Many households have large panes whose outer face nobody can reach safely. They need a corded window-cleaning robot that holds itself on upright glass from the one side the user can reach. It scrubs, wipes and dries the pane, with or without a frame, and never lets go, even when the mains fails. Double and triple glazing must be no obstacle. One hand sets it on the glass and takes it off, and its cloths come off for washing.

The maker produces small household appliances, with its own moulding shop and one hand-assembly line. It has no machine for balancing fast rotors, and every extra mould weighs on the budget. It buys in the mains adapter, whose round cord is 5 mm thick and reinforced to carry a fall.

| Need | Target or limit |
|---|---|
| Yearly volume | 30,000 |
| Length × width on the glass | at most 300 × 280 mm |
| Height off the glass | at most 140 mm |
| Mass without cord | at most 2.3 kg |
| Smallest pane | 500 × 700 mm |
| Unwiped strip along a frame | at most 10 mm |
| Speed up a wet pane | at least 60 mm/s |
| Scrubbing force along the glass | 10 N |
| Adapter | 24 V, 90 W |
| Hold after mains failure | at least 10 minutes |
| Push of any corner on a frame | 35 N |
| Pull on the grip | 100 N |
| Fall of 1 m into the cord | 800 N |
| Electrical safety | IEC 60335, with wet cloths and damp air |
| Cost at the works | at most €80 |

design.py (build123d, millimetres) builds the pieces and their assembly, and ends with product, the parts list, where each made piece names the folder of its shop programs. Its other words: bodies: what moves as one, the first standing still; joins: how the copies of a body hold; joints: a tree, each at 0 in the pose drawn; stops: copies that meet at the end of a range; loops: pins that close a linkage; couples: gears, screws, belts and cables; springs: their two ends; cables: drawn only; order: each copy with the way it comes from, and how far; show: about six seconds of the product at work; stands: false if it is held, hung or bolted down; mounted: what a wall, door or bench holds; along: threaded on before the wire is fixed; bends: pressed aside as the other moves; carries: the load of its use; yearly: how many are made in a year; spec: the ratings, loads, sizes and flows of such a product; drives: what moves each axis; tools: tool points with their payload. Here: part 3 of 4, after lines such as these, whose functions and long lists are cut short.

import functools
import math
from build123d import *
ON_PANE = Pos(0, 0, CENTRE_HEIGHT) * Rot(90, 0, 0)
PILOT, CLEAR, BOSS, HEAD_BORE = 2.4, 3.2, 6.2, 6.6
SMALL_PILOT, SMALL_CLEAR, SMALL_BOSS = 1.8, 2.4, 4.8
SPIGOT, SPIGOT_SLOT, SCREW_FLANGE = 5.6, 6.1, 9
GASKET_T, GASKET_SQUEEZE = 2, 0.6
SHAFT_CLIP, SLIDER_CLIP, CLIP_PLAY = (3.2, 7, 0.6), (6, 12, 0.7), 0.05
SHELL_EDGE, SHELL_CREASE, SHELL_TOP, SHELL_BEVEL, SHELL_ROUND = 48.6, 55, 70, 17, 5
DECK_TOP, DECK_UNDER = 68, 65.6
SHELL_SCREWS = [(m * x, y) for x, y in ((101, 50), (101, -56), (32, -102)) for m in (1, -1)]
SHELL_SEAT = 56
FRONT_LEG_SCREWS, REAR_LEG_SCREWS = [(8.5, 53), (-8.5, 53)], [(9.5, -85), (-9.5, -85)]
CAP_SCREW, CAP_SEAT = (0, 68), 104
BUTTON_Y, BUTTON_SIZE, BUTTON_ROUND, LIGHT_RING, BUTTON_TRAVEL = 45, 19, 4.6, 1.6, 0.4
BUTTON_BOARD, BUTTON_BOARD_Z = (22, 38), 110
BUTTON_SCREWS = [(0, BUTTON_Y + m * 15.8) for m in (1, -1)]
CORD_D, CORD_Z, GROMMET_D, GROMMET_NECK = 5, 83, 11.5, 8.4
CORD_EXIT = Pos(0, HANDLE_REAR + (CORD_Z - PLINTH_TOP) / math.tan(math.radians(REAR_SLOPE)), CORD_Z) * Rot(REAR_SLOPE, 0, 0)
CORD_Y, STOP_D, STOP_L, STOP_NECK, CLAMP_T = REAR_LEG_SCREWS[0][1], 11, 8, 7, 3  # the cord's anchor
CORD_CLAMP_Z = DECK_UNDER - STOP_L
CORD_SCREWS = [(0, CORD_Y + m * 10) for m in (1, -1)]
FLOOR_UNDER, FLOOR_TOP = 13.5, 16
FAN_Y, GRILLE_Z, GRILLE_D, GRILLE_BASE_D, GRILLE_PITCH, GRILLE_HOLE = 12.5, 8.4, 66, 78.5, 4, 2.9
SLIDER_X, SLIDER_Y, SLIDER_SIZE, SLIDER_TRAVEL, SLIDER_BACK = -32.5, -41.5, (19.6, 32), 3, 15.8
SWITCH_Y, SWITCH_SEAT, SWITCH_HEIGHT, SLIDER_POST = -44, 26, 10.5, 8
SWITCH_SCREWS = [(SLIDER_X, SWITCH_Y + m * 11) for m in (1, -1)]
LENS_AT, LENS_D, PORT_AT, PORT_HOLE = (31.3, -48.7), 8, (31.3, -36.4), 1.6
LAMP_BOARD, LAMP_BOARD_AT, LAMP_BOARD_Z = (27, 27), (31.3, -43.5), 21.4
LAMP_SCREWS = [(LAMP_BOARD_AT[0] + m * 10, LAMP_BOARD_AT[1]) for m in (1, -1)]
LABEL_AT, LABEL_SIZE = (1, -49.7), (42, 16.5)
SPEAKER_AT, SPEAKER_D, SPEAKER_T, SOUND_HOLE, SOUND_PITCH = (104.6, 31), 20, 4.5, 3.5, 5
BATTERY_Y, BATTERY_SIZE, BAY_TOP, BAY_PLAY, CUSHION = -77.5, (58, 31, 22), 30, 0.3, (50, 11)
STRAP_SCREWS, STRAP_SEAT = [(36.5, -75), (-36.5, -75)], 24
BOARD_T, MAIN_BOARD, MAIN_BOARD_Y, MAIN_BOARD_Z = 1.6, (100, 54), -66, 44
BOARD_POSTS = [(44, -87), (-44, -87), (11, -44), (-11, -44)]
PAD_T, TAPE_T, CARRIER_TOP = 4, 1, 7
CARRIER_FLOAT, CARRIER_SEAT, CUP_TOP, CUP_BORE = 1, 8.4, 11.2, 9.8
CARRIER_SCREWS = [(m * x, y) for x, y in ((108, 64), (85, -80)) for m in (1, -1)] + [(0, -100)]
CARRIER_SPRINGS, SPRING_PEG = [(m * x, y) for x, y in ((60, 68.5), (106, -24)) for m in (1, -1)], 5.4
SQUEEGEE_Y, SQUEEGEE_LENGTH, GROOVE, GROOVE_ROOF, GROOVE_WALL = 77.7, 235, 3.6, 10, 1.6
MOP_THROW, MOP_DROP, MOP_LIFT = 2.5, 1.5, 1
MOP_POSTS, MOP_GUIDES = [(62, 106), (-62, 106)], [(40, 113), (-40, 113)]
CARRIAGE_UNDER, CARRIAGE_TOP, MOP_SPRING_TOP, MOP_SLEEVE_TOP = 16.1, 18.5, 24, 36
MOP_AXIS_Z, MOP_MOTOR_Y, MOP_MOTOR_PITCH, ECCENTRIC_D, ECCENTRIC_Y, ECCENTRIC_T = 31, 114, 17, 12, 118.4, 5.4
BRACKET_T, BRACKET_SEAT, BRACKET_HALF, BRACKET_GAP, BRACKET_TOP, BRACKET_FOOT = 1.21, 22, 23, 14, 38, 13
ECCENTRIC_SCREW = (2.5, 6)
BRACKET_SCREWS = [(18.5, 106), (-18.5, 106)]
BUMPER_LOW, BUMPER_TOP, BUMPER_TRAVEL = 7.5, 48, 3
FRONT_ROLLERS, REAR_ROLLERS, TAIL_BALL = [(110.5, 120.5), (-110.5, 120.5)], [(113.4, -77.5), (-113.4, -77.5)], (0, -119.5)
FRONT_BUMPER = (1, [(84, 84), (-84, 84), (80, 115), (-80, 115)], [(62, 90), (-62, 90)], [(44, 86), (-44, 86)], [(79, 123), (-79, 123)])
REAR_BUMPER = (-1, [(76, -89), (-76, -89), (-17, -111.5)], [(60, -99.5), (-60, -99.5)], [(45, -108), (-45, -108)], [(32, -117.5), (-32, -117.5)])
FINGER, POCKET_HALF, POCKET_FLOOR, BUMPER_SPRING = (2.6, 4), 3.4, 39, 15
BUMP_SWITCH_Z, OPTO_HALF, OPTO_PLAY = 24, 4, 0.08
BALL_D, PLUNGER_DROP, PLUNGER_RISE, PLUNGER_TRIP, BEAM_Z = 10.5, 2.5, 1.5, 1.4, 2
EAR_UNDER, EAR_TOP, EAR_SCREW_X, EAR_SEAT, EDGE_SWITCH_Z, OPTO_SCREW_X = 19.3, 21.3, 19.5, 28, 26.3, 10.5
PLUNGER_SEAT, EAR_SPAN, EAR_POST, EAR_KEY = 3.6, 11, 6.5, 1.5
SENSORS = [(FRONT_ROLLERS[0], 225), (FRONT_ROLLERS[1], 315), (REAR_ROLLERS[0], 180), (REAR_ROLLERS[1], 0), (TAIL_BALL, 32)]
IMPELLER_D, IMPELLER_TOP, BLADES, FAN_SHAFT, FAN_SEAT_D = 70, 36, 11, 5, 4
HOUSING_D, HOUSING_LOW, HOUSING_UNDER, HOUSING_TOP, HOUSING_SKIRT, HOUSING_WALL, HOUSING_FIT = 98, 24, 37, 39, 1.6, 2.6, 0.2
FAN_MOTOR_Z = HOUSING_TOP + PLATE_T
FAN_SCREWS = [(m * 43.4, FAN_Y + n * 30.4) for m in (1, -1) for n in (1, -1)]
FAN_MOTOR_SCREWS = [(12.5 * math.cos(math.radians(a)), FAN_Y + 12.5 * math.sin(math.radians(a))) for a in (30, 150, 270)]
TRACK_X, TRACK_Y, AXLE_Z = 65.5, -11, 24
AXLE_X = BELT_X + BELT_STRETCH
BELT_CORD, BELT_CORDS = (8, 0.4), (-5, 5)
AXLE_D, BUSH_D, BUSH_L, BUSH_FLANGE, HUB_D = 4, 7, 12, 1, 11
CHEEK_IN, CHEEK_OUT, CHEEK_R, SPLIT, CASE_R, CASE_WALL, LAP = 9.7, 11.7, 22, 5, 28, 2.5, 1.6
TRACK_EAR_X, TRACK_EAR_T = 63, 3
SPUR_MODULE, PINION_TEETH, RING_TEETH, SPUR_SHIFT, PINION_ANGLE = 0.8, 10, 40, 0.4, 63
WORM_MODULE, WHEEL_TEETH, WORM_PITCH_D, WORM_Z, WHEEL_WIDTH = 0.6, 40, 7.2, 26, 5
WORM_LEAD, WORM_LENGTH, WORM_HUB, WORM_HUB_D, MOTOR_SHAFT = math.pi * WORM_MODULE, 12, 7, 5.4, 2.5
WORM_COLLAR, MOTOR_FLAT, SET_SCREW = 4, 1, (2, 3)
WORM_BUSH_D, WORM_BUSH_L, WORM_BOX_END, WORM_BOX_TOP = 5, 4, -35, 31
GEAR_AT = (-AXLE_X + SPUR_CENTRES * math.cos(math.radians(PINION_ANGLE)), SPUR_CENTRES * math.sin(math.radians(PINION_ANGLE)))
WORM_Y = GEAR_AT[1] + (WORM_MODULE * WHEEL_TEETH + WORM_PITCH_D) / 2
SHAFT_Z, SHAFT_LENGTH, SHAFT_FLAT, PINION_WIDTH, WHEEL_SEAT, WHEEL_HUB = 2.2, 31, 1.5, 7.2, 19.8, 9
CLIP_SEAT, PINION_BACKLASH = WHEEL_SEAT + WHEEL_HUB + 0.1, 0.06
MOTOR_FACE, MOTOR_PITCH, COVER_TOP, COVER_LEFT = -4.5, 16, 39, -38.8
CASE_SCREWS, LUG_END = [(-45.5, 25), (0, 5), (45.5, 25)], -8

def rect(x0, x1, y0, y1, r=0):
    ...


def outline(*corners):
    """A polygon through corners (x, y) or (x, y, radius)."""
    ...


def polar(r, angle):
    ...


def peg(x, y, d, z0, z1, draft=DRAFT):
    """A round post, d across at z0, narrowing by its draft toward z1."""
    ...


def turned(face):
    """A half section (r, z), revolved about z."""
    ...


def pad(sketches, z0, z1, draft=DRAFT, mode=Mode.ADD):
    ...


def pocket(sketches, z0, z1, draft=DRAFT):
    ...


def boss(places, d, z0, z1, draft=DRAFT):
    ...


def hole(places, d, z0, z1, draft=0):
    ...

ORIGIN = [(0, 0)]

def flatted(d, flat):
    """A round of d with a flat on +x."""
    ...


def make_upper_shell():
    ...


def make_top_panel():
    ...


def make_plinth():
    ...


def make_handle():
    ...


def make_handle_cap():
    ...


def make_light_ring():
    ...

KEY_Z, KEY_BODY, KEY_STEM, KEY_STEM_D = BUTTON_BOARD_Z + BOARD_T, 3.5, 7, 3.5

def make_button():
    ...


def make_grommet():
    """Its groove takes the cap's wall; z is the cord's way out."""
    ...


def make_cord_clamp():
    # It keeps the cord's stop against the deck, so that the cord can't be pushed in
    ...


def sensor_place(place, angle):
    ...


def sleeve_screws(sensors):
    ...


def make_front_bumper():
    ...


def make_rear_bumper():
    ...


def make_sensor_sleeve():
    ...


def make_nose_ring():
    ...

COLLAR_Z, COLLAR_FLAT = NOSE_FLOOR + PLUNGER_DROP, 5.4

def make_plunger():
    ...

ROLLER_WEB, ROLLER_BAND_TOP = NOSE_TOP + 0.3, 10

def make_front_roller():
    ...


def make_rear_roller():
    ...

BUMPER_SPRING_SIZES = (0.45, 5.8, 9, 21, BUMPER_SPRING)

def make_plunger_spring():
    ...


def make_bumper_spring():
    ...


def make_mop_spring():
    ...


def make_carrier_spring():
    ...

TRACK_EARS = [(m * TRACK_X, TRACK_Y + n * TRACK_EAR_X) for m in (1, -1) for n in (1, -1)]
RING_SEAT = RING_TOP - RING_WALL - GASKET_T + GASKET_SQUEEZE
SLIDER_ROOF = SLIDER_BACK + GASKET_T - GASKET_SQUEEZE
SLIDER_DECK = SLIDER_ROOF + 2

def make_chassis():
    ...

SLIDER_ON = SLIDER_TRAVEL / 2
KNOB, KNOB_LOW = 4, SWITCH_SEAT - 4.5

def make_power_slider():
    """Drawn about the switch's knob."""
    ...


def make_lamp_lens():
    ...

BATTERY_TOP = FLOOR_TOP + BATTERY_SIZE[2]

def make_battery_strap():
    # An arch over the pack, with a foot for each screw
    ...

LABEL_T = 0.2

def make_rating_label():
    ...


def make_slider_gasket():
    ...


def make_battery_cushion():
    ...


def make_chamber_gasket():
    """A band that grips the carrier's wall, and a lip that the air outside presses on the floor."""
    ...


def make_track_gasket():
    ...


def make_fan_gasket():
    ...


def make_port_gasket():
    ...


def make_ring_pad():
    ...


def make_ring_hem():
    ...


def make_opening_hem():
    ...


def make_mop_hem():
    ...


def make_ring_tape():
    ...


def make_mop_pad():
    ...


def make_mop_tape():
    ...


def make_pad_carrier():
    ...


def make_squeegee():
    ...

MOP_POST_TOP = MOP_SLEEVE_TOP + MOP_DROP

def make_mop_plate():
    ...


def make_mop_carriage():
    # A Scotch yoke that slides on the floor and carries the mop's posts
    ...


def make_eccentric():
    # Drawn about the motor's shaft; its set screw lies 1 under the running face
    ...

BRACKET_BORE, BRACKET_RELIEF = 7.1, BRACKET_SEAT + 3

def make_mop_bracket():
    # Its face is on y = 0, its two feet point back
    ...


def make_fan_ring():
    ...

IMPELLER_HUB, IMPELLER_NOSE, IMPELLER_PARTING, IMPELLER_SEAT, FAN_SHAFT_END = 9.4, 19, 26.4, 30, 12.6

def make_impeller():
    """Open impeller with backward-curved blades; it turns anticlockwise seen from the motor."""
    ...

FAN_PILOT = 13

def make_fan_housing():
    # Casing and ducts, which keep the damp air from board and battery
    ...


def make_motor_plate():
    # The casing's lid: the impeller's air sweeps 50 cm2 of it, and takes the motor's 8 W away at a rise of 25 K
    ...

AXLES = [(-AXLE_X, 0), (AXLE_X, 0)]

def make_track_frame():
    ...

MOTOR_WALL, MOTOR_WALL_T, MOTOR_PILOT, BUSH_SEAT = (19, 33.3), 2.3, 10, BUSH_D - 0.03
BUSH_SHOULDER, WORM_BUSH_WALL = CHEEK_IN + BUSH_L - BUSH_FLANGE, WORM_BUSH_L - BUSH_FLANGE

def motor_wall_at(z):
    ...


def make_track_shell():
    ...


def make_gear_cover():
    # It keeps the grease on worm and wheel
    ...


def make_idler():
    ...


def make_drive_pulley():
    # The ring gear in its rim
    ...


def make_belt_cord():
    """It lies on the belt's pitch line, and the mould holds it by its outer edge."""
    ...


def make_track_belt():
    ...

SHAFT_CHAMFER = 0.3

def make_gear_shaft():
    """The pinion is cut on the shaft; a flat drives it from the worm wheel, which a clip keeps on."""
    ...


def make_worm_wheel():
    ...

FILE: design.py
WORM_D, WORM_ROOT_D, WORM_TIP, WORM_BORE, WORM_CHAMFER = WORM_PITCH_D + 2 * WORM_MODULE, WORM_PITCH_D - 2.5 * WORM_MODULE, 0.4, MOTOR_SHAFT + 0.02, 0.3


def make_worm():
    """One start, right hand, 20 degree flanks; the collar with its set screw is at z = 0."""
    root, out = WORM_ROOT_D / 2, WORM_D / 2 + 0.1
    mouth = WORM_TIP / 2 + (out - root) * math.tan(math.radians(20))
    groove = Plane.XZ * outline((root, -WORM_TIP / 2), (out, -mouth), (out, mouth), (root, WORM_TIP / 2))
    turn = Solid.sweep(groove, Edge.make_helix(WORM_LEAD, WORM_LEAD, root), is_frenet=True)
    with BuildPart() as worm:
        boss(ORIGIN, WORM_D, WORM_HUB, WORM_HUB + WORM_LENGTH, 0)
        chamfer(worm.edges().filter_by(GeomType.CIRCLE), WORM_CHAMFER)
        for k in range(-1, math.ceil(WORM_LENGTH / WORM_LEAD) + 1):
            add(Pos(0, 0, WORM_HUB + k * WORM_LEAD) * turn, mode=Mode.SUBTRACT)
        boss(ORIGIN, WORM_HUB_D, WORM_COLLAR, WORM_HUB, 0)
        boss(ORIGIN, WORM_D, 0, WORM_COLLAR, 0)
        add(Plane.YZ * peg(0, WORM_COLLAR / 2, SET_SCREW[0], 0, WORM_D, 0), mode=Mode.SUBTRACT)
        hole(ORIGIN, WORM_BORE, 0, WORM_HUB + WORM_LENGTH)
    return worm.part


# ---------------------------------------------------------------- circuit boards

MAIN_BOARD_HOLES = [(x, y - MAIN_BOARD_Y) for x, y in BOARD_POSTS]
BUTTON_BOARD_HOLES = [(x, y - BUTTON_Y) for x, y in BUTTON_SCREWS]
LAMP_BOARD_HOLES = [(x - LAMP_BOARD_AT[0], 0) for x, _ in LAMP_SCREWS]
BOARD_CORNER = 2
BOARD_TOP = MAIN_BOARD_Z + BOARD_T

# JST PH, XH, EH and XA: pitch, length beyond the outer pins, width, height, height with the plug
CONNECTORS = {"PH": (2, 3.9, 4.5, 6, 8), "XH": (2.5, 4.9, 5.75, 7, 9.8), "EH": (2.5, 5, 3.8, 6, 8.1), "XA": (2.5, 5, 6.4, 7.6, 9.8)}
FRONT_ROW, REAR_ROW = -43.2, -89.3
# The main board's sockets: series and ways, x, y, angle. Supply, battery, switch, fan and mop each have a kind of their own
SOCKETS = {
    "supply": ("XH4", -16, -74, 0),
    "battery": ("XH5", -42, -69.6, 90),
    "switch": ("EH4", -21.7, FRONT_ROW + 0.2, 0),
    "fan": ("XA4", 0, FRONT_ROW, 0),
    "right track": ("PH6", 46, -54, 90),
    "left track": ("PH6", -46, -54, 90),
    "mop": ("EH2", 24, FRONT_ROW, 0),
    "speaker": ("PH2", 42, -79, 90),
    "lamp": ("PH5", 42, -68, 90),
    "button": ("PH5", 12, REAR_ROW, 0),
    "edge 1": ("PH3", 43, FRONT_ROW, 0),
    "edge 2": ("PH3", -43, FRONT_ROW, 0),
    "edge 3": ("PH3", 35, REAR_ROW, 0),
    "edge 4": ("PH3", -35, REAR_ROW, 0),
    "edge 5": ("PH3", -12, REAR_ROW, 0),
    "bump 1": ("PH3", 33, FRONT_ROW, 0),
    "bump 2": ("PH3", -33, FRONT_ROW, 0),
    "bump 3": ("PH3", 25, REAR_ROW, 0),
    "bump 4": ("PH3", -25, REAR_ROW, 0),
}
BUTTON_LEAD, LAMP_LEAD = (6.6, 29), (31.3, -54.6)


def bare_board(size, holes, d):
    with BuildPart() as board:
        pad(rect(-size[0] / 2, size[0] / 2, -size[1] / 2, size[1] / 2, BOARD_CORNER), 0, BOARD_T, 0)
        hole(holes, d, 0, BOARD_T)
    return board.part


def make_main_board():
    return bare_board(MAIN_BOARD, MAIN_BOARD_HOLES, CLEAR)


def make_button_board():
    return bare_board(BUTTON_BOARD, BUTTON_BOARD_HOLES, SMALL_CLEAR)


def make_lamp_board():
    return bare_board(LAMP_BOARD, LAMP_BOARD_HOLES, SMALL_CLEAR)


# ---------------------------------------------------------------- bought parts


def screw(d, length, head_d, head_h, point, flange=0):
    """Pan head with a cross recess; the shank points to -z."""
    tip = (d * 0.1, -length) if point else (d * 0.38, -length)
    shank = [(0, -length), tip, (d / 2, (point or d * 0.12) - length), (d / 2, 0)]
    rim = [(flange / 2, 0), (flange / 2, 0.7), (head_d / 2, 0.7)] if flange else [(head_d / 2, 0)]
    with BuildPart() as part:
        add(turned(outline(*shank, *rim, (head_d / 2, head_h, head_h * 0.5), (0, head_h))))
        pocket([rect(-d / 2, d / 2, -d / 9, d / 9), rect(-d / 9, d / 9, -d / 2, d / 2)], head_h, head_h * 0.45, 0)
    return part.part


def make_tapping_screw(d, length, flange=0):
    return screw(d, length, round(d * 1.9, 1), round(d * 0.83, 1), 0.8 * d, flange)


def make_machine_screw(d, length):
    return screw(d, length, {2.5: 5, 3: 5.6}[d], 0.8 * d, 0)


def make_set_screw(d, length):
    with BuildPart() as part:
        boss(ORIGIN, d, 0, -length, 0)
        chamfer(part.edges().group_by(Axis.Z)[0], 0.25)
        pocket(outline(*(polar(0.27 * d, a) for a in range(0, 360, 60))), 0, -1.2, 0)
    return part.part


def make_clip(groove_d, outside, thickness):
    """It opens toward +x."""
    with BuildPart() as clip:
        boss(ORIGIN, outside, 0, thickness, 0)
        hole(ORIGIN, groove_d, 0, thickness)
        pocket(outline((0, -0.42 * groove_d), (outside, -0.5 * groove_d), (outside, 0.5 * groove_d), (0, 0.42 * groove_d)), 0, thickness, 0)
    return clip.part


def make_lock_nut():
    with BuildPart() as nut:
        pad(outline(*(polar(4.04, a) for a in range(0, 360, 60))), 0, 3.2, 0)
        boss(ORIGIN, 6.6, 3.2, 5, 15)
        hole(ORIGIN, FAN_SEAT_D, 0, 5)
    return nut.part


def make_axle():
    with BuildPart() as axle:
        boss(ORIGIN, AXLE_D, 0, 20, 0)
        chamfer(axle.edges().filter_by(GeomType.CIRCLE), SHAFT_CHAMFER)
    return axle.part


def flanged_bush(shaft_d, d, length):
    with BuildPart() as bush:
        boss(ORIGIN, d, 0, length, 0)
        chamfer(bush.edges().group_by(Axis.Z)[0], SHAFT_CHAMFER)
        boss(ORIGIN, d + 2, length - BUSH_FLANGE, length, 0)
        hole(ORIGIN, shaft_d + 0.05, 0, length)
    return bush.part


def make_bush():
    return flanged_bush(AXLE_D, BUSH_D, BUSH_L)


def make_worm_bush():
    return flanged_bush(MOTOR_SHAFT, WORM_BUSH_D, WORM_BUSH_L)

def make_cord_stop():
    """Crimped on the cord's aramid strands, which are folded back over its jacket; its shoulder is on z = 0."""
    with BuildPart() as stop:
        boss(ORIGIN, STOP_D, 0, -STOP_L, 0)
        boss(ORIGIN, STOP_NECK, 0, SHELL_TOP - DECK_UNDER, 0)
        chamfer(stop.edges().group_by(Axis.Z)[-1], 0.4)
        hole(ORIGIN, CORD_D, -STOP_L, SHELL_TOP - DECK_UNDER)
    return stop.part


def motor_case(steps, pilot_d, shaft_d, screws, screw_d):
    """The face is on z = 0 and the shaft points to +z; steps are (diameter, length) from there back."""
    with BuildPart() as case:
        z = 0
        for d, length in steps:
            boss(ORIGIN, d, z, z - length, 0)
            z -= length
        chamfer(case.edges().filter_by(GeomType.CIRCLE).filter_by(lambda e: abs(e.center().Z) < 1e-6 or abs(e.center().Z - z) < 1e-6), 0.5)
        boss(ORIGIN, pilot_d, 0, 2, 0)
        hole(ORIGIN, shaft_d + 0.06, 2, z + 2)
        hole(screws, screw_d, 0, -5)
    return case.part


def motor_shaft(d, inside, outside, flat, flat_at=SHAFT_FLAT):
    with BuildPart() as shaft:
        boss(ORIGIN, d, -inside, outside, 0)
        chamfer(shaft.edges().group_by(Axis.Z)[-1], 0.2)
        pocket(rect(flat_at, d, -d, d), *flat, 0)
    return shaft.part


TRACK_MOTOR = [(27.7, 37.8), (10, 1.5), (24, 5)]
TRACK_MOTOR_HOLES = [(0, m * MOTOR_PITCH / 2) for m in (1, -1)]
MOP_MOTOR = [(25, 17), (24.4, 30.8)]
MOP_MOTOR_HOLES = [(0, m * MOP_MOTOR_PITCH / 2) for m in (1, -1)]
FAN_MOTOR = [(44, 19), (38, 4)]
FAN_MOTOR_HOLES = [(x, FAN_Y - y) for x, y in FAN_MOTOR_SCREWS]


def make_track_motor():
    return motor_case(TRACK_MOTOR, MOTOR_PILOT, MOTOR_SHAFT, TRACK_MOTOR_HOLES, 2.5)


def make_track_rotor():
    return motor_shaft(MOTOR_SHAFT, 42.2, 31, (5, 11), MOTOR_FLAT)


def make_mop_motor():
    return motor_case(MOP_MOTOR, BRACKET_BORE - 0.1, AXLE_D, MOP_MOTOR_HOLES, 3)


def make_mop_motor_shaft():
    return motor_shaft(AXLE_D, 45.7, 10, (ECCENTRIC_Y - MOP_MOTOR_Y, 10))


def make_fan_motor():
    return motor_case(FAN_MOTOR, FAN_PILOT, FAN_SHAFT, FAN_MOTOR_HOLES, 3)


def make_fan_rotor():
    """A shoulder for the impeller, then a flatted seat that ends in an M4 thread."""
    with BuildPart() as shaft:
        boss(ORIGIN, FAN_SHAFT, -20.9, FAN_MOTOR_Z - IMPELLER_SEAT, 0)
        pad(flatted(FAN_SEAT_D, SHAFT_FLAT), FAN_MOTOR_Z - IMPELLER_SEAT, FAN_MOTOR_Z - FAN_SHAFT_END, 0)
    return shaft.part


def make_optical_switch():
    """Its beam crosses the slot BEAM_Z over the origin."""
    with BuildPart() as switch:
        pad(rect(-3, 7, -OPTO_HALF, OPTO_HALF), 0, 4, 0)
        pocket(rect(-3, 3, -1.6, 1.6), 0, 4, 0)
        pad(rect(7, OPTO_SCREW_X + 2.6, -2.8, 2.8), 0, 1.2, 0)
        hole([(OPTO_SCREW_X, 0)], SMALL_CLEAR, 0, 1.2)
    return switch.part


def make_power_switch():
    with BuildPart() as switch:
        pad(rect(-4, 4, -14, 14, 1), 0, 0.8, 0)
        pad(rect(-4, 4, -8, 8), 0.8, 7.5, 0)
        pad([rect(-1, 1, y - 0.3, y + 0.3) for y in (-4.5, 0, 4.5)], 7.5, SWITCH_HEIGHT, 0)
        pocket(rect(-KNOB / 2 - 0.1, KNOB / 2 + 0.1, -KNOB / 2 - SLIDER_ON, KNOB / 2 + SLIDER_ON), 0, 1.5, 0)
        pocket(rect(-3.1, 3.1, -4 - SLIDER_ON, 4 + SLIDER_ON), 1.5, 4.1, 0)
        hole([(0, y - SWITCH_Y) for _, y in SWITCH_SCREWS], SMALL_CLEAR, 0, 0.8)
    return switch.part


def make_switch_knob():
    with BuildPart() as knob:
        pad(rect(-KNOB / 2, KNOB / 2, -KNOB / 2, KNOB / 2), KNOB_LOW - SWITCH_SEAT, 1.55, 0)
        pad(rect(-3, 3, -4, 4), 1.55, 4, 0)
    return knob.part


def make_start_key():
    with BuildPart() as key:
        pad(rect(-3, 3, -3, 3), 0, KEY_BODY, 0)
        hole(ORIGIN, KEY_STEM_D + 0.1, KEY_BODY, 2.5)
        hole(ORIGIN, 4.7, 2.5, 1.5 - BUTTON_TRAVEL)
    return key.part


def make_key_stem():
    with BuildPart() as stem:
        boss(ORIGIN, 4.6, 1.5, 2.5, 0)
        boss(ORIGIN, KEY_STEM_D, 2.5, KEY_STEM, 0)
    return stem.part


def connector_outline(kind, wall=0):
    pitch, ends, width = CONNECTORS[kind[:2]][:3]
    half = (pitch * (int(kind[2]) - 1) + ends) / 2
    return rect(wall - half, half - wall, wall - width / 2, width / 2 - wall)


def connector_keys(kind, grip=0):
    """The socket's room, with the slot in one wall that lets the plug in one way only."""
    return [connector_outline(kind, 0.6 - grip), rect(-0.8, 0.8, 0, CONNECTORS[kind[:2]][2] / 2)]


def make_socket(kind):
    height = CONNECTORS[kind[:2]][3]
    with BuildPart() as socket:
        pad(connector_outline(kind), 0, height, 0)
        pocket(connector_keys(kind), height, 1.5, 0)
    return socket.part


def make_plug(kind):
    mated = CONNECTORS[kind[:2]][4]
    with BuildPart() as plug:
        pad(connector_keys(kind, 0.015), 1.5, mated, 0)
        pad(connector_outline(kind), mated - 1, mated, 0)
    return plug.part


def make_battery():
    with BuildPart() as battery:
        Box(*BATTERY_SIZE, align=(Align.CENTER, Align.CENTER, Align.MIN))
        fillet(battery.edges().filter_by(Axis.X), 4)
        fillet([edge for end in battery.faces().filter_by(Axis.X) for edge in end.edges()], 1)
    return battery.part


def make_speaker():
    with BuildPart() as speaker:
        boss(ORIGIN, SPEAKER_D, 0, SPEAKER_T, 0)
        hole(ORIGIN, SPEAKER_D - 4, 0, 1.2, 70)
    return speaker.part


# ---------------------------------------------------------------- places


def at(x=0, y=0, z=0):
    return ON_PANE * Pos(x, y, z)


def on_all(places, z, piece, turn=Location()):
    return [at(x, y, z) * turn * piece for x, y in places]


FLIP = Rot(180, 0, 0)
# The left module is the right one turned end for end
MODULES = [at(0, TRACK_Y) * Rot(0, 0, a) * Pos(TRACK_X, 0, AXLE_Z) * Plane.YZ.location for a in (0, 180)]
ALONG_WORM = Pos(MOTOR_FACE, WORM_Y, WORM_Z) * Plane((0, 0, 0), x_dir=(0, 1, 0), z_dir=(-1, 0, 0)).location
WORM_START, WORM_PHASE = MOTOR_FACE - GEAR_AT[0] - WORM_LENGTH / 2 - WORM_HUB, 114
ON_ROTOR = ALONG_WORM * Pos(0, 0, WORM_START) * Rot(0, 0, WORM_PHASE)
ALONG_MOP_MOTOR = at(0, MOP_MOTOR_Y, MOP_AXIS_Z) * Plane((0, 0, 0), x_dir=(0, 0, 1), z_dir=(0, 1, 0)).location
EDGE_SENSORS = [ON_PANE * sensor_place(*s) for s in SENSORS]
BUMP_SWITCHES = [at(x, y, BUMP_SWITCH_Z) * Rot(0, 0, -90 * b[0]) for b in (FRONT_BUMPER, REAR_BUMPER) for x, y in b[3]]
SPRING_Z = POCKET_FLOOR + BUMPER_SPRING_SIZES[1] / 2 + 0.05

if __name__ == "__main__":
    tapping = functools.cache(make_tapping_screw)
    small, flanged = tapping(2.2, 6.5), tapping(2.9, 6.5, SCREW_FLANGE)
    optical_switch, bush, axle, motor_screw, drive_screw = make_optical_switch(), make_bush(), make_axle(), make_machine_screw(2.5, 6), make_machine_screw(3, 5)
    modules = lambda piece, *places: [m * p * piece for m in MODULES for p in places or [Location()]]
    sensors = lambda piece, place=Location(): [s * place * piece for s in EDGE_SENSORS]
    bumper_spring = make_bumper_spring()
    connectors = lambda make, kind: [at(x, y, BOARD_TOP) * Rot(0, 0, a) * piece for piece in [make(kind)] for k, x, y, a in SOCKETS.values() if k == kind]
    assembly = Compound(children=[
        at() * make_chassis(),  # Chassis-1
        at() * make_upper_shell(),  # Upper shell-1
        at() * make_top_panel(),  # Top panel-1
        at() * make_plinth(),  # Plinth-1
        at() * make_handle(),  # Handle-1
        at() * make_handle_cap(),  # Handle cap-1
        at(0, BUTTON_Y) * make_light_ring(),  # Light ring-1
        at(0, BUTTON_Y) * make_button(),  # Button-1
        at(0, BUTTON_Y, BUTTON_BOARD_Z) * make_button_board(),  # Button board-1
        at(0, BUTTON_Y, KEY_Z) * make_start_key(),  # Start key-1
        at(0, BUTTON_Y, KEY_Z) * make_key_stem(),  # Key stem-1
        ON_PANE * CORD_EXIT * make_grommet(),  # Grommet-1
        at(0, CORD_Y, DECK_UNDER) * make_cord_stop(),  # Cord stop-1
        at(0, CORD_Y, CORD_CLAMP_Z) * make_cord_clamp(),  # Cord clamp-1
        *on_all(BUTTON_SCREWS, BUTTON_BOARD_Z, small, FLIP),  # Button board screw
        *on_all([CAP_SCREW], CAP_SEAT - 2, tapping(2.9, 9.5), FLIP),  # Cap screw
        *on_all(FRONT_LEG_SCREWS + REAR_LEG_SCREWS, DECK_UNDER, tapping(2.9, 19), FLIP),  # Handle screw
        *on_all(CORD_SCREWS, CORD_CLAMP_Z - CLAMP_T, tapping(2.9, 9.5), FLIP),  # Clamp screw
        *on_all(SHELL_SCREWS, SHELL_SEAT - 2, tapping(2.9, 9.5), FLIP),  # Shell screw
        at() * make_front_bumper(),  # Front bumper-1
        at() * make_rear_bumper(),  # Rear bumper-1
        *[at(x, y, SPRING_Z) * Rot(90 * b[0], 0, 0) * bumper_spring for b in (FRONT_BUMPER, REAR_BUMPER) for x, y in b[2]],  # Bumper spring
        *on_all(FRONT_BUMPER[1] + REAR_BUMPER[1], BUMPER_TOP + 0.2, flanged),  # Bumper screw
        *[s * optical_switch for s in BUMP_SWITCHES],  # Bump switch
        *[s * Pos(OPTO_SCREW_X, 0, 1.2) * small for s in BUMP_SWITCHES],  # Bump switch screw
        *sensors(make_sensor_sleeve()),  # Sensor sleeve
        *sensors(make_nose_ring()),  # Nose ring
        *sensors(make_plunger()),  # Plunger
        *sensors(make_plunger_spring(), Pos(0, 0, PLUNGER_SEAT)),  # Plunger spring
        *sensors(optical_switch, Pos(0, 0, EDGE_SWITCH_Z)),  # Edge switch
        *sensors(small, Pos(OPTO_SCREW_X, 0, EDGE_SWITCH_Z + 1.2)),  # Edge switch screw
        *on_all(sleeve_screws(SENSORS), EAR_SEAT + 2, tapping(2.9, 9.5)),  # Sleeve screw
        *on_all(FRONT_ROLLERS, 0, make_front_roller()),  # Front roller
        *on_all(REAR_ROLLERS, 0, make_rear_roller()),  # Rear roller
        *modules(make_track_frame()),  # Track frame
        *modules(make_track_shell()),  # Track shell
        *modules(make_gear_cover()),  # Gear cover
        *modules(make_track_belt()),  # Track belt
        *modules(make_belt_cord(), *(Pos(0, 0, z) for z in BELT_CORDS)),  # Belt cord
        *modules(make_drive_pulley(), Pos(-AXLE_X, 0)),  # Drive pulley
        *modules(make_idler(), Pos(AXLE_X, 0) * Rot(0, 0, 180)),  # Idler
        *modules(axle, *(Pos(x, y, -10) for x, y in AXLES)),  # Axle
        *modules(bush, *(Pos(x, y, -BUSH_L / 2) for x, y in AXLES), Pos(*GEAR_AT, CHEEK_IN)),  # Bush
        *modules(make_gear_shaft(), Pos(*GEAR_AT, SHAFT_Z) * Rot(0, 0, PINION_ANGLE)),  # Gear shaft
        *modules(make_clip(*SHAFT_CLIP), Pos(*GEAR_AT, SHAFT_Z + CLIP_SEAT) * Rot(0, 0, PINION_ANGLE)),  # Wheel clip
        *modules(make_worm_wheel(), Pos(*GEAR_AT, SHAFT_Z + WHEEL_SEAT) * Rot(0, 0, PINION_ANGLE)),  # Worm wheel
        *modules(make_worm(), ON_ROTOR),  # Worm
        *modules(make_set_screw(*SET_SCREW), ON_ROTOR * Pos(MOTOR_FLAT + SET_SCREW[1], 0, WORM_COLLAR / 2) * Rot(0, 90, 0)),  # Worm screw
        *modules(make_worm_bush(), ALONG_WORM * Pos(0, 0, MOTOR_FACE - WORM_BOX_END - WORM_BUSH_WALL)),  # Worm bush
        *modules(make_track_motor(), ALONG_WORM),  # Track motor
        *modules(make_track_rotor(), ALONG_WORM * Rot(0, 0, WORM_PHASE)),  # Track rotor
        *modules(motor_screw, *(ALONG_WORM * Pos(x, y, motor_wall_at(WORM_Z - y)) for x, y in TRACK_MOTOR_HOLES)),  # Track motor screw
        *modules(tapping(2.9, 19), *(Pos(x, y, CHEEK_OUT + 2 * (x < 1)) for x, y in CASE_SCREWS[::2])),  # Case screw
        *modules(tapping(2.9, 13), Pos(*CASE_SCREWS[1], CHEEK_OUT + 2)),  # Post screw
        *on_all([(TRACK_X, TRACK_Y), (-TRACK_X, TRACK_Y)], FLOOR_TOP, make_track_gasket()),  # Track gasket
        *on_all(TRACK_EARS, AXLE_Z + TRACK_EAR_T, tapping(2.9, 9.5)),  # Track screw
        at(0, FAN_Y, RING_SEAT - GASKET_SQUEEZE) * make_fan_gasket(),  # Fan gasket-1
        at(0, FAN_Y) * make_fan_ring(),  # Fan ring-1
        at() * make_fan_housing(),  # Fan housing-1
        at(0, 0, HOUSING_TOP) * make_motor_plate(),  # Motor plate-1
        at(0, FAN_Y) * make_impeller(),  # Impeller-1
        at(0, FAN_Y, FAN_MOTOR_Z) * FLIP * make_fan_motor(),  # Fan motor-1
        at(0, FAN_Y, FAN_MOTOR_Z) * FLIP * make_fan_rotor(),  # Fan rotor-1
        at(0, FAN_Y, IMPELLER_NOSE) * FLIP * make_lock_nut(),  # Impeller nut-1
        *on_all(FAN_MOTOR_SCREWS, HOUSING_TOP, drive_screw, FLIP),  # Fan motor screw
        *on_all(FAN_SCREWS, FAN_MOTOR_Z, tapping(2.9, 25)),  # Fan screw
        at() * make_mop_carriage(),  # Mop carriage-1
        at() * make_mop_plate(),  # Mop plate-1
        at(0, 0, PAD_T) * make_mop_tape(),  # Mop tape-1
        at() * make_mop_pad(),  # Mop pad-1
        at() * make_mop_hem(),  # Mop hem-1
        *on_all(MOP_POSTS, CARRIER_TOP, make_mop_spring()),  # Mop spring
        *on_all(MOP_POSTS, MOP_POST_TOP, flanged),  # Mop post screw
        *on_all(MOP_GUIDES, CARRIAGE_TOP + 0.2, flanged),  # Carriage screw
        at(0, MOP_MOTOR_Y) * make_mop_bracket(),  # Mop bracket-1
        ALONG_MOP_MOTOR * make_mop_motor(),  # Mop motor-1
        ALONG_MOP_MOTOR * make_mop_motor_shaft(),  # Mop motor shaft-1
        ALONG_MOP_MOTOR * Pos(0, 0, ECCENTRIC_Y - MOP_MOTOR_Y) * make_eccentric(),  # Eccentric-1
        ALONG_MOP_MOTOR * Pos(SHAFT_FLAT + ECCENTRIC_SCREW[1], 0, ECCENTRIC_Y - MOP_MOTOR_Y + ECCENTRIC_T / 2) * Rot(0, 90, 0) * make_set_screw(*ECCENTRIC_SCREW),  # Eccentric screw-1
        *[ALONG_MOP_MOTOR * Pos(x, y, BRACKET_T) * drive_screw for x, y in MOP_MOTOR_HOLES],  # Mop motor screw
        *on_all(BRACKET_SCREWS, BRACKET_SEAT + BRACKET_T, tapping(2.9, 9.5)),  # Bracket screw
        at() * make_chamber_gasket(),  # Chamber gasket-1
        at() * make_pad_carrier(),  # Pad carrier-1
        *on_all(CARRIER_SPRINGS, CARRIER_TOP, make_carrier_spring()),  # Carrier spring
        *on_all(CARRIER_SCREWS, CARRIER_SEAT, flanged, FLIP),  # Carrier screw
        at(0, SQUEEGEE_Y) * make_squeegee(),  # Squeegee-1
        at(0, 0, PAD_T) * make_ring_tape(),  # Ring tape-1
        at() * make_ring_pad(),  # Ring pad-1
        at() * make_ring_hem(),  # Ring hem-1
        at() * make_opening_hem(),  # Opening hem-1
        at(*LABEL_AT, FLOOR_UNDER - LABEL_T) * make_rating_label(),  # Rating label-1
        at(SLIDER_X, SWITCH_Y + SLIDER_ON) * make_power_slider(),  # Power slider-1
        at(SLIDER_X, SWITCH_Y, SLIDER_ROOF - GASKET_T) * make_slider_gasket(),  # Slider gasket-1
        at(SLIDER_X, SWITCH_Y + SLIDER_ON, SLIDER_DECK) * Rot(0, 0, 180) * make_clip(*SLIDER_CLIP),  # Slider clip-1
        at(SLIDER_X, SWITCH_Y, SWITCH_SEAT) * make_power_switch(),  # Power switch-1
        at(SLIDER_X, SWITCH_Y + SLIDER_ON, SWITCH_SEAT) * make_switch_knob(),  # Switch knob-1
        *on_all(SWITCH_SCREWS, SWITCH_SEAT + 0.8, small),  # Switch screw
        at(*LENS_AT) * make_lamp_lens(),  # Lamp lens-1
        at(*PORT_AT, LAMP_BOARD_Z - GASKET_T) * make_port_gasket(),  # Port gasket-1
        at(*LAMP_BOARD_AT, LAMP_BOARD_Z + BOARD_T) * Rot(0, 180, 0) * make_lamp_board(),  # Lamp board-1
        *on_all(LAMP_SCREWS, LAMP_BOARD_Z + BOARD_T, small),  # Lamp board screw
        at(*SPEAKER_AT, FLOOR_TOP) * make_speaker(),  # Speaker-1
        at(0, BATTERY_Y, FLOOR_TOP) * make_battery(),  # Battery-1
        at(0, STRAP_SCREWS[0][1], BATTERY_TOP) * make_battery_cushion(),  # Battery cushion-1
        at(0, STRAP_SCREWS[0][1]) * make_battery_strap(),  # Battery strap-1
        *on_all(STRAP_SCREWS, STRAP_SEAT + 2, tapping(2.9, 9.5)),  # Strap screw
        at(0, MAIN_BOARD_Y, MAIN_BOARD_Z) * make_main_board(),  # Main board-1
        *on_all(BOARD_POSTS, BOARD_TOP, tapping(2.9, 9.5)),  # Main board screw
        *connectors(make_socket, "XH4"),  # XH4 socket
        *connectors(make_plug, "XH4"),  # XH4 plug
        *connectors(make_socket, "XH5"),  # XH5 socket
        *connectors(make_plug, "XH5"),  # XH5 plug
        *connectors(make_socket, "XA4"),  # XA4 socket
        *connectors(make_plug, "XA4"),  # XA4 plug
        *connectors(make_socket, "EH2"),  # EH2 socket
        *connectors(make_plug, "EH2"),  # EH2 plug
        *connectors(make_socket, "EH4"),  # EH4 socket
        *connectors(make_plug, "EH4"),  # EH4 plug
        *connectors(make_socket, "PH2"),  # PH2 socket
        *connectors(make_plug, "PH2"),  # PH2 plug
        *connectors(make_socket, "PH3"),  # PH3 socket
        *connectors(make_plug, "PH3"),  # PH3 plug
        *connectors(make_socket, "PH5"),  # PH5 socket
        *connectors(make_plug, "PH5"),  # PH5 plug
        *connectors(make_socket, "PH6"),  # PH6 socket
        *connectors(make_plug, "PH6"),  # PH6 plug
    ])


# ---------------------------------------------------------------- the product


def point(x, y, z, frame=ON_PANE):
    return [round(v, 3) for v in (frame * Pos(x, y, z)).position]


def way(x, y, z, frame=ON_PANE):
    return [round(v, 4) for v in (frame * Pos(x, y, z)).position - frame.position]


def each(name, *numbers):
    return [f"{name}-{n}" for n in numbers]


def made(material, finish, **more):
    return {"material": material, "finish": finish, **more}


def tapped(holes, d, pitch):
    return [{"male": False, "d": d, "pitch": pitch, "from": [x, y, 0], "to": [x, y, -5]} for x, y in holes]


OUT, IN, FORWARD, BACK = way(0, 0, 1), way(0, 0, -1), way(0, 1, 0), way(0, -1, 0)
SIDES = {1: "right", 2: "left"}
BLACK, MATT, GLOSS, TURQUOISE = "#161618 plastic", "#1f1f22 plastic", "#050506 gloss plastic", "#5fdde0"

MADE = {
    "Chassis": made("ABS", MATT),
    "Upper shell": made("ABS", BLACK),
    "Top panel": made("ABS", GLOSS),
    "Plinth": made("ABS", MATT),
    "Handle": made("PC-ABS", BLACK),
    "Handle cap": made("ABS", "#a9aaad paint"),
    "Light ring": made("PC", "#55575b plastic"),
    "Button": made("PC", "#9a9c9f plastic"),
    "Grommet": made("TPE", "black rubber"),
    "Cord clamp": made("PA6-GF30", BLACK),
    "Front bumper": made("ABS", BLACK),
    "Rear bumper": made("ABS", BLACK),
    "Bumper spring": made("stainless steel 304", "stainless steel"),
    "Sensor sleeve": made("PC-ABS", BLACK),
    "Nose ring": made("ABS", BLACK),
    "Plunger": made("acetal (POM)", GLOSS),
    "Plunger spring": made("stainless steel 304", "stainless steel"),
    "Front roller": made("acetal (POM)", BLACK),
    "Rear roller": made("acetal (POM)", BLACK),
    "Track frame": made("PC-ABS", MATT),
    "Track shell": made("PC-ABS", MATT),
    "Gear cover": made("PC-ABS", MATT),
    "Track belt": made("rubber CR", "black rubber"),
    "Drive pulley": made("acetal (POM)", "#2c2c30 plastic"),
    "Idler": made("acetal (POM)", "#2c2c30 plastic"),
    "Gear shaft": made("stainless steel 303", "stainless steel"),
    "Worm wheel": made("acetal (POM)", "white plastic"),
    "Worm": made("brass C360", "brass", threads=[{"male": False, "d": 2, "pitch": 0.4, "from": [WORM_D / 2, 0, WORM_COLLAR / 2], "to": [WORM_BORE / 2, 0, WORM_COLLAR / 2]}]),
    "Track gasket": made("foam", "dark grey foam"),
    "Fan gasket": made("foam", "dark grey foam"),
    "Fan ring": made("ABS", MATT),
    "Fan housing": made("PC-ABS", MATT),
    "Motor plate": made("aluminium 5052-H32", "aluminium"),
    "Impeller": made("PA6-GF30", "#e6e4de plastic"),  # its land is trimmed to grade G6.3 on the motor, which the shop has no machine for
    "Mop carriage": made("acetal (POM)", "white plastic"),
    "Mop plate": made("ABS", BLACK),
    "Mop tape": made("fabric", "black fabric"),
    "Mop pad": made("fabric", f"{TURQUOISE} fabric"),
    "Mop spring": made("stainless steel 304", "stainless steel"),
    "Mop bracket": made("galvanised steel DX51D", "zinc steel"),
    "Eccentric": made("sintered bronze", "bronze", threads=[{"male": False, "d": 2.5, "pitch": 0.45, "from": [MOP_THROW + ECCENTRIC_D / 2, 0, ECCENTRIC_T / 2], "to": [SHAFT_FLAT, 0, ECCENTRIC_T / 2]}]),
    "Chamber gasket": made("rubber EPDM", "black rubber"),
    "Carrier spring": made("stainless steel 304", "stainless steel"),
    "Pad carrier": made("ABS", BLACK),
    "Squeegee": made("silicone", "black rubber"),
    "Ring tape": made("fabric", "black fabric"),
    "Ring pad": made("fabric", f"{TURQUOISE} fabric"),
    "Rating label": made("PET", "#dcdde2 plastic"),
    "Power slider": made("ABS", "#35c6e6 plastic"),
    "Lamp lens": made("PC", "clear"),
    "Port gasket": made("foam", "dark grey foam"),
    "Slider gasket": made("foam", "dark grey foam"),
    "Battery cushion": made("foam", "dark grey foam"),
    "Battery strap": made("ABS", MATT),
    "Main board": made("FR4", "green"),
    "Button board": made("FR4", "green"),
    "Lamp board": made("FR4", "green"),
}
STANDARD = {
    "TAPPING 2.2x6.5": ["Button board screw", "Bump switch screw", "Edge switch screw", "Switch screw", "Lamp board screw"],
    "TAPPING 2.9x9.5": ["Cap screw", "Clamp screw", "Shell screw", "Sleeve screw", "Track screw", "Strap screw", "Bracket screw", "Main board screw"],
    "TAPPING 2.9x13": ["Post screw"],
    "TAPPING 2.9x19": ["Handle screw", "Case screw"],
    "TAPPING 2.9x25": ["Fan screw"],
    # Machine and set screws have a locking patch that these names leave out
    "ISO7045 M2.5x6": ["Track motor screw"],
    "ISO7045 M3x5": ["Mop motor screw", "Fan motor screw"],
    "ISO4026 M2x3": ["Worm screw"],
    "ISO4026 M2.5x6": ["Eccentric screw"],
    "ISO10511 M4": ["Impeller nut"],
    "DIN6799 3.2": ["Wheel clip"],
    "DIN6799 6": ["Slider clip"],
    "ISO2338 4x20": ["Axle"],
}
FLANGED_SCREW = {"bought": "flange-head screw for plastics 2.9 x 6.5, flange 9", "material": "steel", "finish": "zinc steel", "grams": 0.8, "threads": [{"male": True, "d": 2.9, "pitch": -1.3, "from": [0, 0, 0], "to": [0, 0, -6.5]}]}
OPTICAL_SWITCH = {"bought": "slotted optical switch 3.3 V with lead", "material": "PC", "finish": "black plastic", "grams": 1.5}
TRACK_MOTOR_UNIT = {"bought": "DC motor 28 mm, 24 V 9 W, 4800 rpm, 12 mNm, with two ball bearings and Hall encoder", "material": "steel", "finish": "zinc steel"}
MOP_MOTOR_UNIT = {"bought": "DC gear motor 25 mm, 24 V 5 W, 10:1, 600 rpm, 40 mNm", "material": "steel", "finish": "zinc steel"}
FAN_MOTOR_UNIT = {"bought": "brushless fan motor 44 mm, 12 to 24 V 60 W, 20000 rpm, with speed-regulating driver and two ball bearings", "material": "steel", "finish": "steel"}
SWITCH_UNIT = {"bought": "slide switch 30 V 6 A, panel mount", "material": "steel"}
KEY_UNIT = {"bought": "tactile switch 6 x 6 x 7, 12 V 50 mA", "material": "PA6", "finish": "black plastic"}
CONNECTOR_KINDS = [kind for kind, *_ in SOCKETS.values()]
SOCKET_COPIES = [f"{kind} socket-{n}" for kind in sorted(set(CONNECTOR_KINDS)) for n in range(1, CONNECTOR_KINDS.count(kind) + 1)]
PLUG_COPIES = [copy.replace("socket", "plug") for copy in SOCKET_COPIES]
BOUGHT = {
    **{f"{kind} {half}": {"bought": f"JST {kind[:2]} {half}, {kind[2]} ways", "material": "PA6", "finish": "white plastic", "grams": int(kind[2]) / 10} for kind in CONNECTOR_KINDS for half in ("socket", "plug")},
    **{name: {"bought": size} for size, names in STANDARD.items() for name in names},
    **{name: FLANGED_SCREW for name in ("Bumper screw", "Mop post screw", "Carriage screw", "Carrier screw")},
    "Bump switch": OPTICAL_SWITCH,
    "Edge switch": OPTICAL_SWITCH,
    "Bush": {"bought": "oiled sintered bronze flanged bush 4 x 7 x 12", "material": "sintered bronze", "finish": "bronze", "grams": 2.2},
    "Worm bush": {"bought": "oiled sintered bronze flanged bush 2.5 x 5 x 4", "material": "sintered bronze", "finish": "bronze", "grams": 0.5},
    "Belt cord": {"bought": "endless woven polyester tape 8 x 0.4, 250 long", "material": "fabric", "finish": "black fabric", "grams": 0.8},
    "Cord stop": {"bought": "crimp ferrule for aramid-reinforced cord of 5 mm, 1.5 kN", "material": "brass", "finish": "brass", "grams": 5.5},
    **{name: {"bought": "polyester overlock thread", "material": "fabric", "finish": "#8aeaea fabric"} for name in ("Ring hem", "Opening hem", "Mop hem")},
    "Track motor": {**TRACK_MOTOR_UNIT, "grams": 84, "threads": tapped(TRACK_MOTOR_HOLES, 2.5, 0.45)},
    "Track rotor": {**TRACK_MOTOR_UNIT, "grams": 2},
    "Mop motor": {**MOP_MOTOR_UNIT, "grams": 88, "threads": tapped(MOP_MOTOR_HOLES, 3, 0.5)},
    "Mop motor shaft": {**MOP_MOTOR_UNIT, "grams": 5},
    "Fan motor": {**FAN_MOTOR_UNIT, "grams": 154, "threads": tapped(FAN_MOTOR_HOLES, 3, 0.5)},
    "Fan rotor": {**FAN_MOTOR_UNIT, "grams": 6, "threads": [{"male": True, "d": FAN_SEAT_D, "pitch": 0.7, "from": [0, 0, FAN_MOTOR_Z - IMPELLER_NOSE - 1.5], "to": [0, 0, FAN_MOTOR_Z - FAN_SHAFT_END]}]},
    "Power switch": {**SWITCH_UNIT, "finish": "zinc steel", "grams": 4},
    "Switch knob": {**SWITCH_UNIT, "finish": "black plastic", "grams": 0.5},
    "Start key": {**KEY_UNIT, "grams": 0.2},
    "Key stem": {**KEY_UNIT, "grams": 0.1},
    "Battery": {"bought": "lithium-ion battery pack 14.4 V 700 mAh, 7 A, with protection circuit and thermistor", "material": "lithium-ion cells", "finish": "#2a62b8 plastic", "grams": 90},
    "Speaker": {"bought": "speaker 20 mm, 8 ohm 0.5 W", "material": "steel", "finish": "blackened steel", "grams": 3},
}

bodies, joints, stops, couples, drives, joins, springs = {"frame": ["Chassis-1"]}, [], [], [], [], [], []


def joint(name, kind, on, copies, place, axis, **more):
    bodies[name] = copies
    joints.append({"name": name, "type": kind, "on": on, "moves": name, "at": place, "axis": axis, **more})


def ends(name, between, *values):
    stops.extend({"joint": name, "at": value, "between": pair} for value, pair in zip(values, between))

# Tracks: 12 mN m through worm (40:1, 40%), ring gear (4:1, 95%) and bushes (88%) give 0.64 N m at 30 rpm, 68 mm/s.
for n, side in SIDES.items():
    module, track, rolling = MODULES[n - 1], f"{side} track", way(-1, 0, 0)
    drive_bush, idler_bush, shaft_bush = each("Bush", 3 * n - 2, 3 * n - 1, 3 * n)
    joint(track, "hinge", "frame", [f"Drive pulley-{n}", drive_bush], point(-AXLE_X, 0, 0, module), rolling)
    joint(f"{side} idler", "hinge", "frame", [f"Idler-{n}", idler_bush], point(AXLE_X, 0, 0, module), rolling)
    joint(f"{side} gear shaft", "hinge", "frame", [f"Gear shaft-{n}", f"Worm wheel-{n}", f"Wheel clip-{n}"], point(*GEAR_AT, CHEEK_IN + BUSH_L / 2, module), rolling)
    joint(f"{side} rotor", "hinge", "frame", [f"Track rotor-{n}", f"Worm-{n}", f"Worm screw-{n}"], point(MOTOR_FACE, WORM_Y, WORM_Z, module), BACK)
    couples += [
        {"follows": f"{side} gear shaft", "drive": track, "ratio": RING_TEETH / PINION_TEETH, "between": [f"Gear shaft-{n}", f"Drive pulley-{n}"]},
        {"follows": f"{side} rotor", "drive": f"{side} gear shaft", "ratio": WHEEL_TEETH, "between": [f"Worm-{n}", f"Worm wheel-{n}"]},
        {"follows": f"{side} idler", "drive": track, "between": [f"Idler-{n}", f"Drive pulley-{n}"], "belt": f"Track belt-{n}"},
    ]
    drives.append({"joint": track, "by": [f"Track motor-{n}", f"Track rotor-{n}"], "rated": 0.64, "peak": 1.3, "speed": 180, "brake": False})
    joins += [[drive_bush, f"Drive pulley-{n}", "press"], [idler_bush, f"Idler-{n}", "press"], [shaft_bush, f"Track shell-{n}", "press"]]
    joins += [[f"Worm wheel-{n}", f"Gear shaft-{n}", "press"], [f"Worm bush-{n}", f"Track shell-{n}", "press"], [f"Track gasket-{n}", "Chassis-1", "glue"]]
    joins += [[f"Track belt-{n}", cord, "overmould"] for cord in each("Belt cord", 2 * n - 1, 2 * n)]

# Fan: 73 m/s at the blade tips give 3 kPa, and so 88 N: 78 on the floor inside the lip, and 10 on the pad carrier.
# Carrier springs and lip take 9 N off the floor, the mop 2.5 and the plungers 3.6; the tracks bear 63 N, whatever the pad's thickness.
joint("fan", "hinge", "frame", ["Fan rotor-1", "Impeller-1", "Impeller nut-1"], point(0, FAN_Y, FAN_MOTOR_Z), OUT)
joint("mop crank", "hinge", "frame", ["Mop motor shaft-1", "Eccentric-1", "Eccentric screw-1"], point(0, MOP_MOTOR_Y, MOP_AXIS_Z), FORWARD)
joint("mop stroke", "slide", "frame", ["Mop carriage-1"], point(0, MOP_GUIDES[0][1], CARRIAGE_TOP), way(1, 0, 0), range=[-MOP_THROW, MOP_THROW])
joint("mop float", "slide", "mop stroke", ["Mop plate-1", "Mop tape-1", *each("Mop post screw", 1, 2)], point(0, MOP_POSTS[0][1], MOP_SPRING_TOP), OUT, range=[-MOP_DROP, MOP_LIFT], holds_by="load")
ends("mop float", [["Mop post screw-1", "Mop carriage-1"], ["Mop plate-1", "Mop carriage-1"]], -MOP_DROP, MOP_LIFT)
springs += [{"copy": f"Mop spring-{n}", "from": ["mop float", point(x, y, CARRIER_TOP)], "to": ["mop stroke", point(x, y, MOP_SPRING_TOP)]} for n, (x, y) in enumerate(MOP_POSTS, 1)]
drives += [
    {"joint": "fan", "by": ["Fan motor-1", "Fan rotor-1"], "rated": 0.022, "peak": 0.04, "speed": 120000, "brake": False},
    {"joint": "mop crank", "by": ["Mop motor-1", "Mop motor shaft-1"], "rated": 0.04, "peak": 0.15, "speed": 3600, "brake": False},
]

joint("pad float", "slide", "frame", ["Pad carrier-1", "Chamber gasket-1", "Squeegee-1", "Ring tape-1"], point(0, 0, CUP_TOP), OUT, range=[-CARRIER_FLOAT, CARRIER_FLOAT], holds_by="load")
ends("pad float", [["Pad carrier-1", "Carrier screw-1"], ["Pad carrier-1", "Chassis-1"]], -CARRIER_FLOAT, CARRIER_FLOAT)
springs += [{"copy": f"Carrier spring-{n}", "from": ["pad float", point(x, y, CARRIER_TOP)], "to": ["frame", point(x, y, FLOOR_UNDER)]} for n, (x, y) in enumerate(CARRIER_SPRINGS, 1)]

joint("ring pad", "slide", "pad float", ["Ring pad-1", "Ring hem-1", "Opening hem-1"], point(0, 0, PAD_T), IN, range=[0, 20], loose=True)
joint("mop pad", "slide", "mop float", ["Mop pad-1", "Mop hem-1"], point(0, MOP_POSTS[0][1], PAD_T), IN, range=[0, 20], loose=True)

SENSOR_PARTS = ("Sensor sleeve", "Nose ring", "Edge switch", "Edge switch screw")
sleeve_screw_copies = lambda numbers: each("Sleeve screw", *(2 * n - k for n in numbers for k in (1, 0)))
for name, bumper, numbers, first in (("front", FRONT_BUMPER, (1, 2), 1), ("rear", REAR_BUMPER, (3, 4, 5), 3)):
    body, shell, facing = f"{name} bumper", f"{name.title()} bumper-1", bumper[0]
    joint(body, "slide", "frame", [shell] + [c for part in SENSOR_PARTS for c in each(part, *numbers)] + sleeve_screw_copies(numbers), point(0, bumper[1][0][1], BUMPER_TOP), way(0, -facing, 0), range=[0, BUMPER_TRAVEL])
    ends(body, [[shell, "Chassis-1"]] * 2, 0, BUMPER_TRAVEL)
    springs += [{"copy": f"Bumper spring-{n}", "from": [body, point(x, y, SPRING_Z)], "to": ["frame", point(x, y - facing * BUMPER_SPRING, SPRING_Z)]} for n, (x, y) in enumerate(bumper[2], first)]
    for n in numbers:
        (x, y), _ = SENSORS[n - 1]
        joint(f"plunger {n}", "slide", body, [f"Plunger-{n}"], point(x, y, COLLAR_Z), OUT, range=[-PLUNGER_DROP, PLUNGER_RISE], holds_by="load")
        ends(f"plunger {n}", [[f"Plunger-{n}", f"Nose ring-{n}"], [f"Plunger-{n}", f"Sensor sleeve-{n}"]], -PLUNGER_DROP, PLUNGER_RISE)
        springs.append({"copy": f"Plunger spring-{n}", "from": [f"plunger {n}", point(x, y, PLUNGER_SEAT)], "to": [body, point(x, y, EAR_UNDER)]})
        joins.append([f"Nose ring-{n}", f"Sensor sleeve-{n}", "glue"])
    for k, n in enumerate(numbers[:2], 1):
        joint(f"{SIDES[k]} {name} roller", "hinge", body, [f"{name.title()} roller-{k}"], point(*SENSORS[n - 1][0], ROLLER_WEB), OUT)

joint("button", "slide", "frame", ["Button-1", "Key stem-1"], point(0, BUTTON_Y, KEY_Z), IN, range=[0, BUTTON_TRAVEL], holds_by=["Key stem-1", "Start key-1"])
ends("button", [["Key stem-1", "Start key-1"]] * 2, 0, BUTTON_TRAVEL)
joint("power", "slide", "frame", ["Power slider-1", "Slider clip-1", "Switch knob-1"], point(SLIDER_X, SWITCH_Y, SWITCH_SEAT), BACK, range=[0, SLIDER_TRAVEL], holds_by=["Switch knob-1", "Power switch-1"])
ends("power", [["Switch knob-1", "Power switch-1"]] * 2, 0, SLIDER_TRAVEL)

joins += [
    ["Power slider-1", "Switch knob-1", "press"],
    ["Start key-1", "Button board-1", "solder"],
    ["Light ring-1", "Handle cap-1", "glue"],
    ["Grommet-1", "Handle cap-1", "snap"],
    ["Top panel-1", "Upper shell-1", "glue"],  # by double-sided tape
    ["Lamp lens-1", "Chassis-1", "glue"],
    ["Speaker-1", "Chassis-1", "glue"],
    ["Rating label-1", "Chassis-1", "glue"],
    ["Chamber gasket-1", "Pad carrier-1", "press"],
    ["Fan gasket-1", "Fan ring-1", "glue"],
    ["Port gasket-1", "Chassis-1", "glue"],
    ["Slider gasket-1", "Chassis-1", "glue"],
    ["Battery cushion-1", "Battery-1", "glue"],
    ["Ring tape-1", "Pad carrier-1", "glue"],
    ["Mop tape-1", "Mop plate-1", "glue"],
    ["Squeegee-1", "Pad carrier-1", "snap"],
    ["Ring hem-1", "Ring pad-1", "sew"],
    ["Opening hem-1", "Ring pad-1", "sew"],
    ["Mop hem-1", "Mop pad-1", "sew"],
    *([socket, "Main board-1", "solder"] for socket in SOCKET_COPIES),
    *([plug, socket, "press"] for plug, socket in zip(PLUG_COPIES, SOCKET_COPIES)),
]


def put(copies, side, travel=40):
    return {"put": [copies] if isinstance(copies, str) else copies, "from": side, "travel": travel}


def group(name, first, *steps):
    return {"group": name, "steps": [{"put": [first] if isinstance(first, str) else first}, *steps]}


def track_steps(n):
    outboard, inboard, to_motor, to_worm = (way(*v, MODULES[n - 1]) for v in ((0, 0, 1), (0, 0, -1), (1, 0, 0), (-1, 0, 0)))
    side = SIDES[n]
    return [
        group(f"{side} motor", [f"Track motor-{n}", f"Track rotor-{n}"], put(f"Worm-{n}", to_worm), put(f"Worm screw-{n}", way(1, 0, 0, MODULES[n - 1] * ON_ROTOR), 15)),
        group(f"{side} drive pulley", f"Drive pulley-{n}", put(f"Bush-{3 * n - 2}", outboard)),
        group(f"{side} idler", f"Idler-{n}", put(f"Bush-{3 * n - 1}", outboard)),
        group(f"{side} belt", each("Belt cord", 2 * n - 1, 2 * n), {"put": [f"Track belt-{n}"], "in_place": "poured"}),
        group(
            f"{side} gearbox",
            f"Track shell-{n}",
            put(f"Bush-{3 * n}", outboard),
            put(f"Worm bush-{n}", to_worm, 15),
            put(f"Gear shaft-{n}", inboard),
            put(f"Worm wheel-{n}", outboard),
            put(f"Wheel clip-{n}", way(*polar(-1, PINION_ANGLE), 0, MODULES[n - 1]), 10),
            {**put(f"@{side} motor", to_motor, 34), "lead": WORM_LEAD, "at": point(MOTOR_FACE, WORM_Y, WORM_Z, MODULES[n - 1])},
            put(each("Track motor screw", 2 * n - 1, 2 * n), to_worm, 15),
        ),
        group(
            f"{side} module",
            f"Track frame-{n}",
            put(each("Axle", 2 * n - 1, 2 * n), outboard),
            put(f"@{side} drive pulley", outboard),
            put(f"@{side} idler", outboard),
            put(f"@{side} belt", outboard),
            put(f"@{side} gearbox", outboard),
            put(f"Gear cover-{n}", outboard),
            put([*each("Case screw", 2 * n - 1, 2 * n), f"Post screw-{n}"], outboard),
        ),
        put(f"Track gasket-{n}", OUT, 60),
        put(f"@{side} module", OUT, 70),
        put(each("Track screw", 2 * n - 1, 2 * n), OUT),
    ]


def sensor_group(n):
    roller = [put(f"{'Front' if n < 3 else 'Rear'} roller-{(n - 1) % 2 + 1}", IN)] if n < 5 else []
    return group(f"sensor {n}", f"Sensor sleeve-{n}", put(f"Edge switch-{n}", OUT), put(f"Edge switch screw-{n}", OUT), put(f"Plunger spring-{n}", IN), put(f"Plunger-{n}", IN), *roller, put(f"Nose ring-{n}", IN))


def bumper_steps(name, numbers, first, screws):
    return [
        *(sensor_group(n) for n in numbers),
        group(f"{name} bumper", f"{name.title()} bumper-1", *(put(f"@sensor {n}", IN) for n in numbers), put(sleeve_screw_copies(numbers), OUT)),
        put(each("Bumper spring", first, first + 1), OUT),
        put(f"@{name} bumper", OUT, 70),
        put(each("Bumper screw", *screws), OUT),
    ]


order = [
    {"put": ["Chassis-1"]},
    put(["Lamp lens-1", "Port gasket-1", "Speaker-1"], OUT, 60),
    put("Lamp board-1", OUT, 60),
    put(each("Lamp board screw", 1, 2), OUT),
    put("Slider gasket-1", IN),
    put("Power slider-1", IN),
    put("Slider clip-1", way(1, 0, 0), 11),
    put(["Power switch-1", "Switch knob-1"], OUT, 60),
    put(each("Switch screw", 1, 2), OUT),
    put(each("Bump switch", 1, 2, 3, 4), OUT, 60),
    put(each("Bump switch screw", 1, 2, 3, 4), OUT),
    *track_steps(1),
    *track_steps(2),
    group("fan ring", "Fan ring-1", put("Fan gasket-1", IN)),
    put("@fan ring", OUT, 60),
    put("Fan housing-1", OUT, 60),
    group("fan", "Motor plate-1", put(["Fan motor-1", "Fan rotor-1"], OUT), put(each("Fan motor screw", 1, 2, 3), IN), put("Impeller-1", IN), put("Impeller nut-1", IN)),
    put("@fan", OUT, 70),
    put(each("Fan screw", 1, 2, 3, 4), OUT),
    put("Mop carriage-1", OUT, 60),
    put(each("Carriage screw", 1, 2), OUT),
    group("mop drive", "Mop bracket-1", put(["Mop motor-1", "Mop motor shaft-1"], BACK), put(each("Mop motor screw", 1, 2), FORWARD), put("Eccentric-1", FORWARD), put("Eccentric screw-1", OUT, 15)),
    put("@mop drive", OUT, 60),
    put(each("Bracket screw", 1, 2), OUT),
    group("mop", "Mop plate-1", put("Mop tape-1", IN), put(each("Mop spring", 1, 2), OUT)),
    put("@mop", IN, 50),
    put(each("Mop post screw", 1, 2), OUT),
    *bumper_steps("front", (1, 2), 1, (1, 2, 3, 4)),
    *bumper_steps("rear", (3, 4, 5), 3, (5, 6, 7)),
    put("Battery-1", OUT, 60),
    put("Battery cushion-1", OUT),
    put("Battery strap-1", OUT, 60),
    put(each("Strap screw", 1, 2), OUT),
    group("main board", "Main board-1", put(SOCKET_COPIES, OUT)),
    put("@main board", OUT),
    put(each("Main board screw", 1, 2, 3, 4), OUT),
    put(PLUG_COPIES, OUT),
    group("button", "Button board-1", put(["Start key-1", "Key stem-1"], OUT), put("Button-1", OUT)),
    group(
        "handle",
        "Handle cap-1",
        put("Light ring-1", IN, 60),
        put("@button", IN, 60),
        put(each("Button board screw", 1, 2), IN),
        put("Grommet-1", way(0, 0, 1, ON_PANE * CORD_EXIT)),
        put("Handle-1", IN, 60),
        put("Cap screw-1", IN),
    ),
    group(
        "cover",
        "Upper shell-1",
        put("Top panel-1", OUT),
        put("Plinth-1", OUT),
        put("@handle", OUT),
        put(each("Handle screw", 1, 2, 3, 4), IN),
        put("Cord stop-1", IN, 60),
        put("Cord clamp-1", IN, 60),
        put(each("Clamp screw", 1, 2), IN),
    ),
